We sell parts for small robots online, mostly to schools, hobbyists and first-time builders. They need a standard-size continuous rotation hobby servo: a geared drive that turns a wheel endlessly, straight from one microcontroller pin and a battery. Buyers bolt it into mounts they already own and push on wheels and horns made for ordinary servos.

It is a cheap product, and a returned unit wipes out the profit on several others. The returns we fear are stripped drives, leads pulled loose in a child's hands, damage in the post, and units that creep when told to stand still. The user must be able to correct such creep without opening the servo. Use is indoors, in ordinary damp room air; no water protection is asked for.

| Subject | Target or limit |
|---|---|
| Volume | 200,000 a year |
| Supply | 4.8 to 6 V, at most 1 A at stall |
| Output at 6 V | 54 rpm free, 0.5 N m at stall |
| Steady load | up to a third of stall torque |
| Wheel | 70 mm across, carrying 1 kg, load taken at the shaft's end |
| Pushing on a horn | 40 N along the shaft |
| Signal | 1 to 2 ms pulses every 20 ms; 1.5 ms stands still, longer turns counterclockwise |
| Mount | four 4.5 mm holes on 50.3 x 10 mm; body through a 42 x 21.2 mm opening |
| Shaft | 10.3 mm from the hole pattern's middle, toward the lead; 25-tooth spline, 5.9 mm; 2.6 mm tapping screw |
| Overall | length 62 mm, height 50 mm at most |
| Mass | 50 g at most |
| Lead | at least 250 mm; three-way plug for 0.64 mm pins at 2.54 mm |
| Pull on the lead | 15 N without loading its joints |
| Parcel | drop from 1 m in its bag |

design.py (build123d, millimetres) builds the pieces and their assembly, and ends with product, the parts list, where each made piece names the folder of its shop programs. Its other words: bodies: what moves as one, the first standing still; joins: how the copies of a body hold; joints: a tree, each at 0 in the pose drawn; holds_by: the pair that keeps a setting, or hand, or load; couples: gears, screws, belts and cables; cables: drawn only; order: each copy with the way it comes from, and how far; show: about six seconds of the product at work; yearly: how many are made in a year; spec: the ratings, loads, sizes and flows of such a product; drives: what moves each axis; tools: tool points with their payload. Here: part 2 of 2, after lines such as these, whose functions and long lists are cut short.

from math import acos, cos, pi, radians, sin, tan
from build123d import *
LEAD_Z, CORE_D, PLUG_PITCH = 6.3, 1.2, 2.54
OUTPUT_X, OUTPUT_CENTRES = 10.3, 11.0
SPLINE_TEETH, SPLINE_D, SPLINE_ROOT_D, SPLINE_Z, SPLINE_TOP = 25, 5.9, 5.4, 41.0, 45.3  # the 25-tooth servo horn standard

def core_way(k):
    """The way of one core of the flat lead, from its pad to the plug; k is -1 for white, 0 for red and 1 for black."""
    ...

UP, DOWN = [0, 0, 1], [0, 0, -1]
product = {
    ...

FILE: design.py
    # Supply: one rail, 4.8 to 6 V from the robot's battery, 15 mA at rest and 0.94 A at stall; red core to J1.2, black to J1.3.
    # Signal: pulses of 1 to 2 ms every 20 ms; white core to J1.1, and on to the servo chip U1.
    # Motor: on the bridge Q1 to Q4 (4 A), which U1 drives; its tags are soldered into the board at M1.
    # Trimmer: between two resistors across U1's regulated rail, its wiper to U1's reference input; soldered into the board at RV1.
    # Thermistor: at 70 C it turns on a transistor that shorts U1's signal input, behind a 1 k resistor; soldered into the board at RT1.
    # There is no brake, encoder or stop button: between drive pulses, on the rest pulse and when the pulses fail, both high sides are off and the motor coasts.
    "cables": [{"d": CORE_D, "finish": colour, "through": core_way(k)} for k, colour in ((-1, "white plastic"), (0, "#e8200f plastic"), (1, "black plastic"))],
    # The relief is threaded on the lead before that is soldered to the board, and goes in with the motor unit; the plug is put where it comes to rest
    # Teeth and pins are greased before the top cover goes on, and the trimmer is set to standstill last; neither is a step here
    "order": [
        {"group": "motor unit", "steps": [
            {"put": ["Motor-1", "Motor rotor-1"]},
            {"put": ["Pinion-1"], "from": UP, "travel": 6},
            {"put": ["Board-1"], "from": DOWN, "travel": 8},
            {"put": ["Thermistor-1"], "from": UP, "travel": 25},
            {"put": ["Trimmer-1", "Trimmer rotor-1"], "from": UP, "travel": 25},
            {"put": ["Strain relief-1"], "from": [1, 0, 0], "travel": 12},
        ]},
        {"put": ["Middle case-1"]},
        {"put": ["Long pin-1", "Short pin-1"], "from": UP, "travel": 10},
        {"put": ["@motor unit"], "from": DOWN, "travel": 30},
        {"put": ["Motor screw-1", "Motor screw-2"], "from": UP, "travel": 20},
        {"put": ["First gear-1"], "from": UP, "travel": 20},
        {"put": ["Second gear-1"], "from": UP, "travel": 18},
        {"group": "output unit", "steps": [
            {"put": ["Output gear-1"]},
            {"put": ["Lower bearing inner ring-1", "Lower bearing outer ring-1"], "from": DOWN, "travel": 6},
        ]},
        {"put": ["@output unit"], "from": UP, "travel": 18},
        {"put": ["Third gear-1"], "from": UP, "travel": 20},
        {"put": ["Upper bearing inner ring-1", "Upper bearing outer ring-1"], "from": UP, "travel": 10},
        {"put": ["Top cover-1"], "from": UP, "travel": 20},
        {"put": ["Bottom cover-1"], "from": DOWN, "travel": 12},
        {"put": [f"Case screw-{n}" for n in range(1, 5)], "from": DOWN, "travel": 36},
        {"put": ["Label-1"], "from": UP, "travel": 12},
        {"put": ["Plug-1"], "from": UP, "travel": 5},
    ],
    "show": [
        {"move": {"output": 720}, "seconds": 2.5, "steady": True},
        {"move": {"trim": 30}, "seconds": 0.5},
        {"move": {"trim": 0}, "seconds": 0.5},
        {"move": {"output": 0}, "seconds": 2.5, "steady": True},
    ],
    "spec": {"size": [None, None, SPLINE_TOP], "grams": 41, "volts": 6, "watts": 5.6, "loads": [
        {"joint": "output", "newton_metres": 0.5},  # stall
        {"on": "Output gear-1", "newtons": 17, "way": [0, 1, 0], "at": [OUTPUT_X, 0, SPLINE_TOP]},  # a 70 mm wheel that carries 1 kg and stalls
        {"on": "Output gear-1", "newtons": 40, "way": DOWN, "at": [OUTPUT_X, 0, SPLINE_TOP]},  # pushing a horn on
    ]},
}
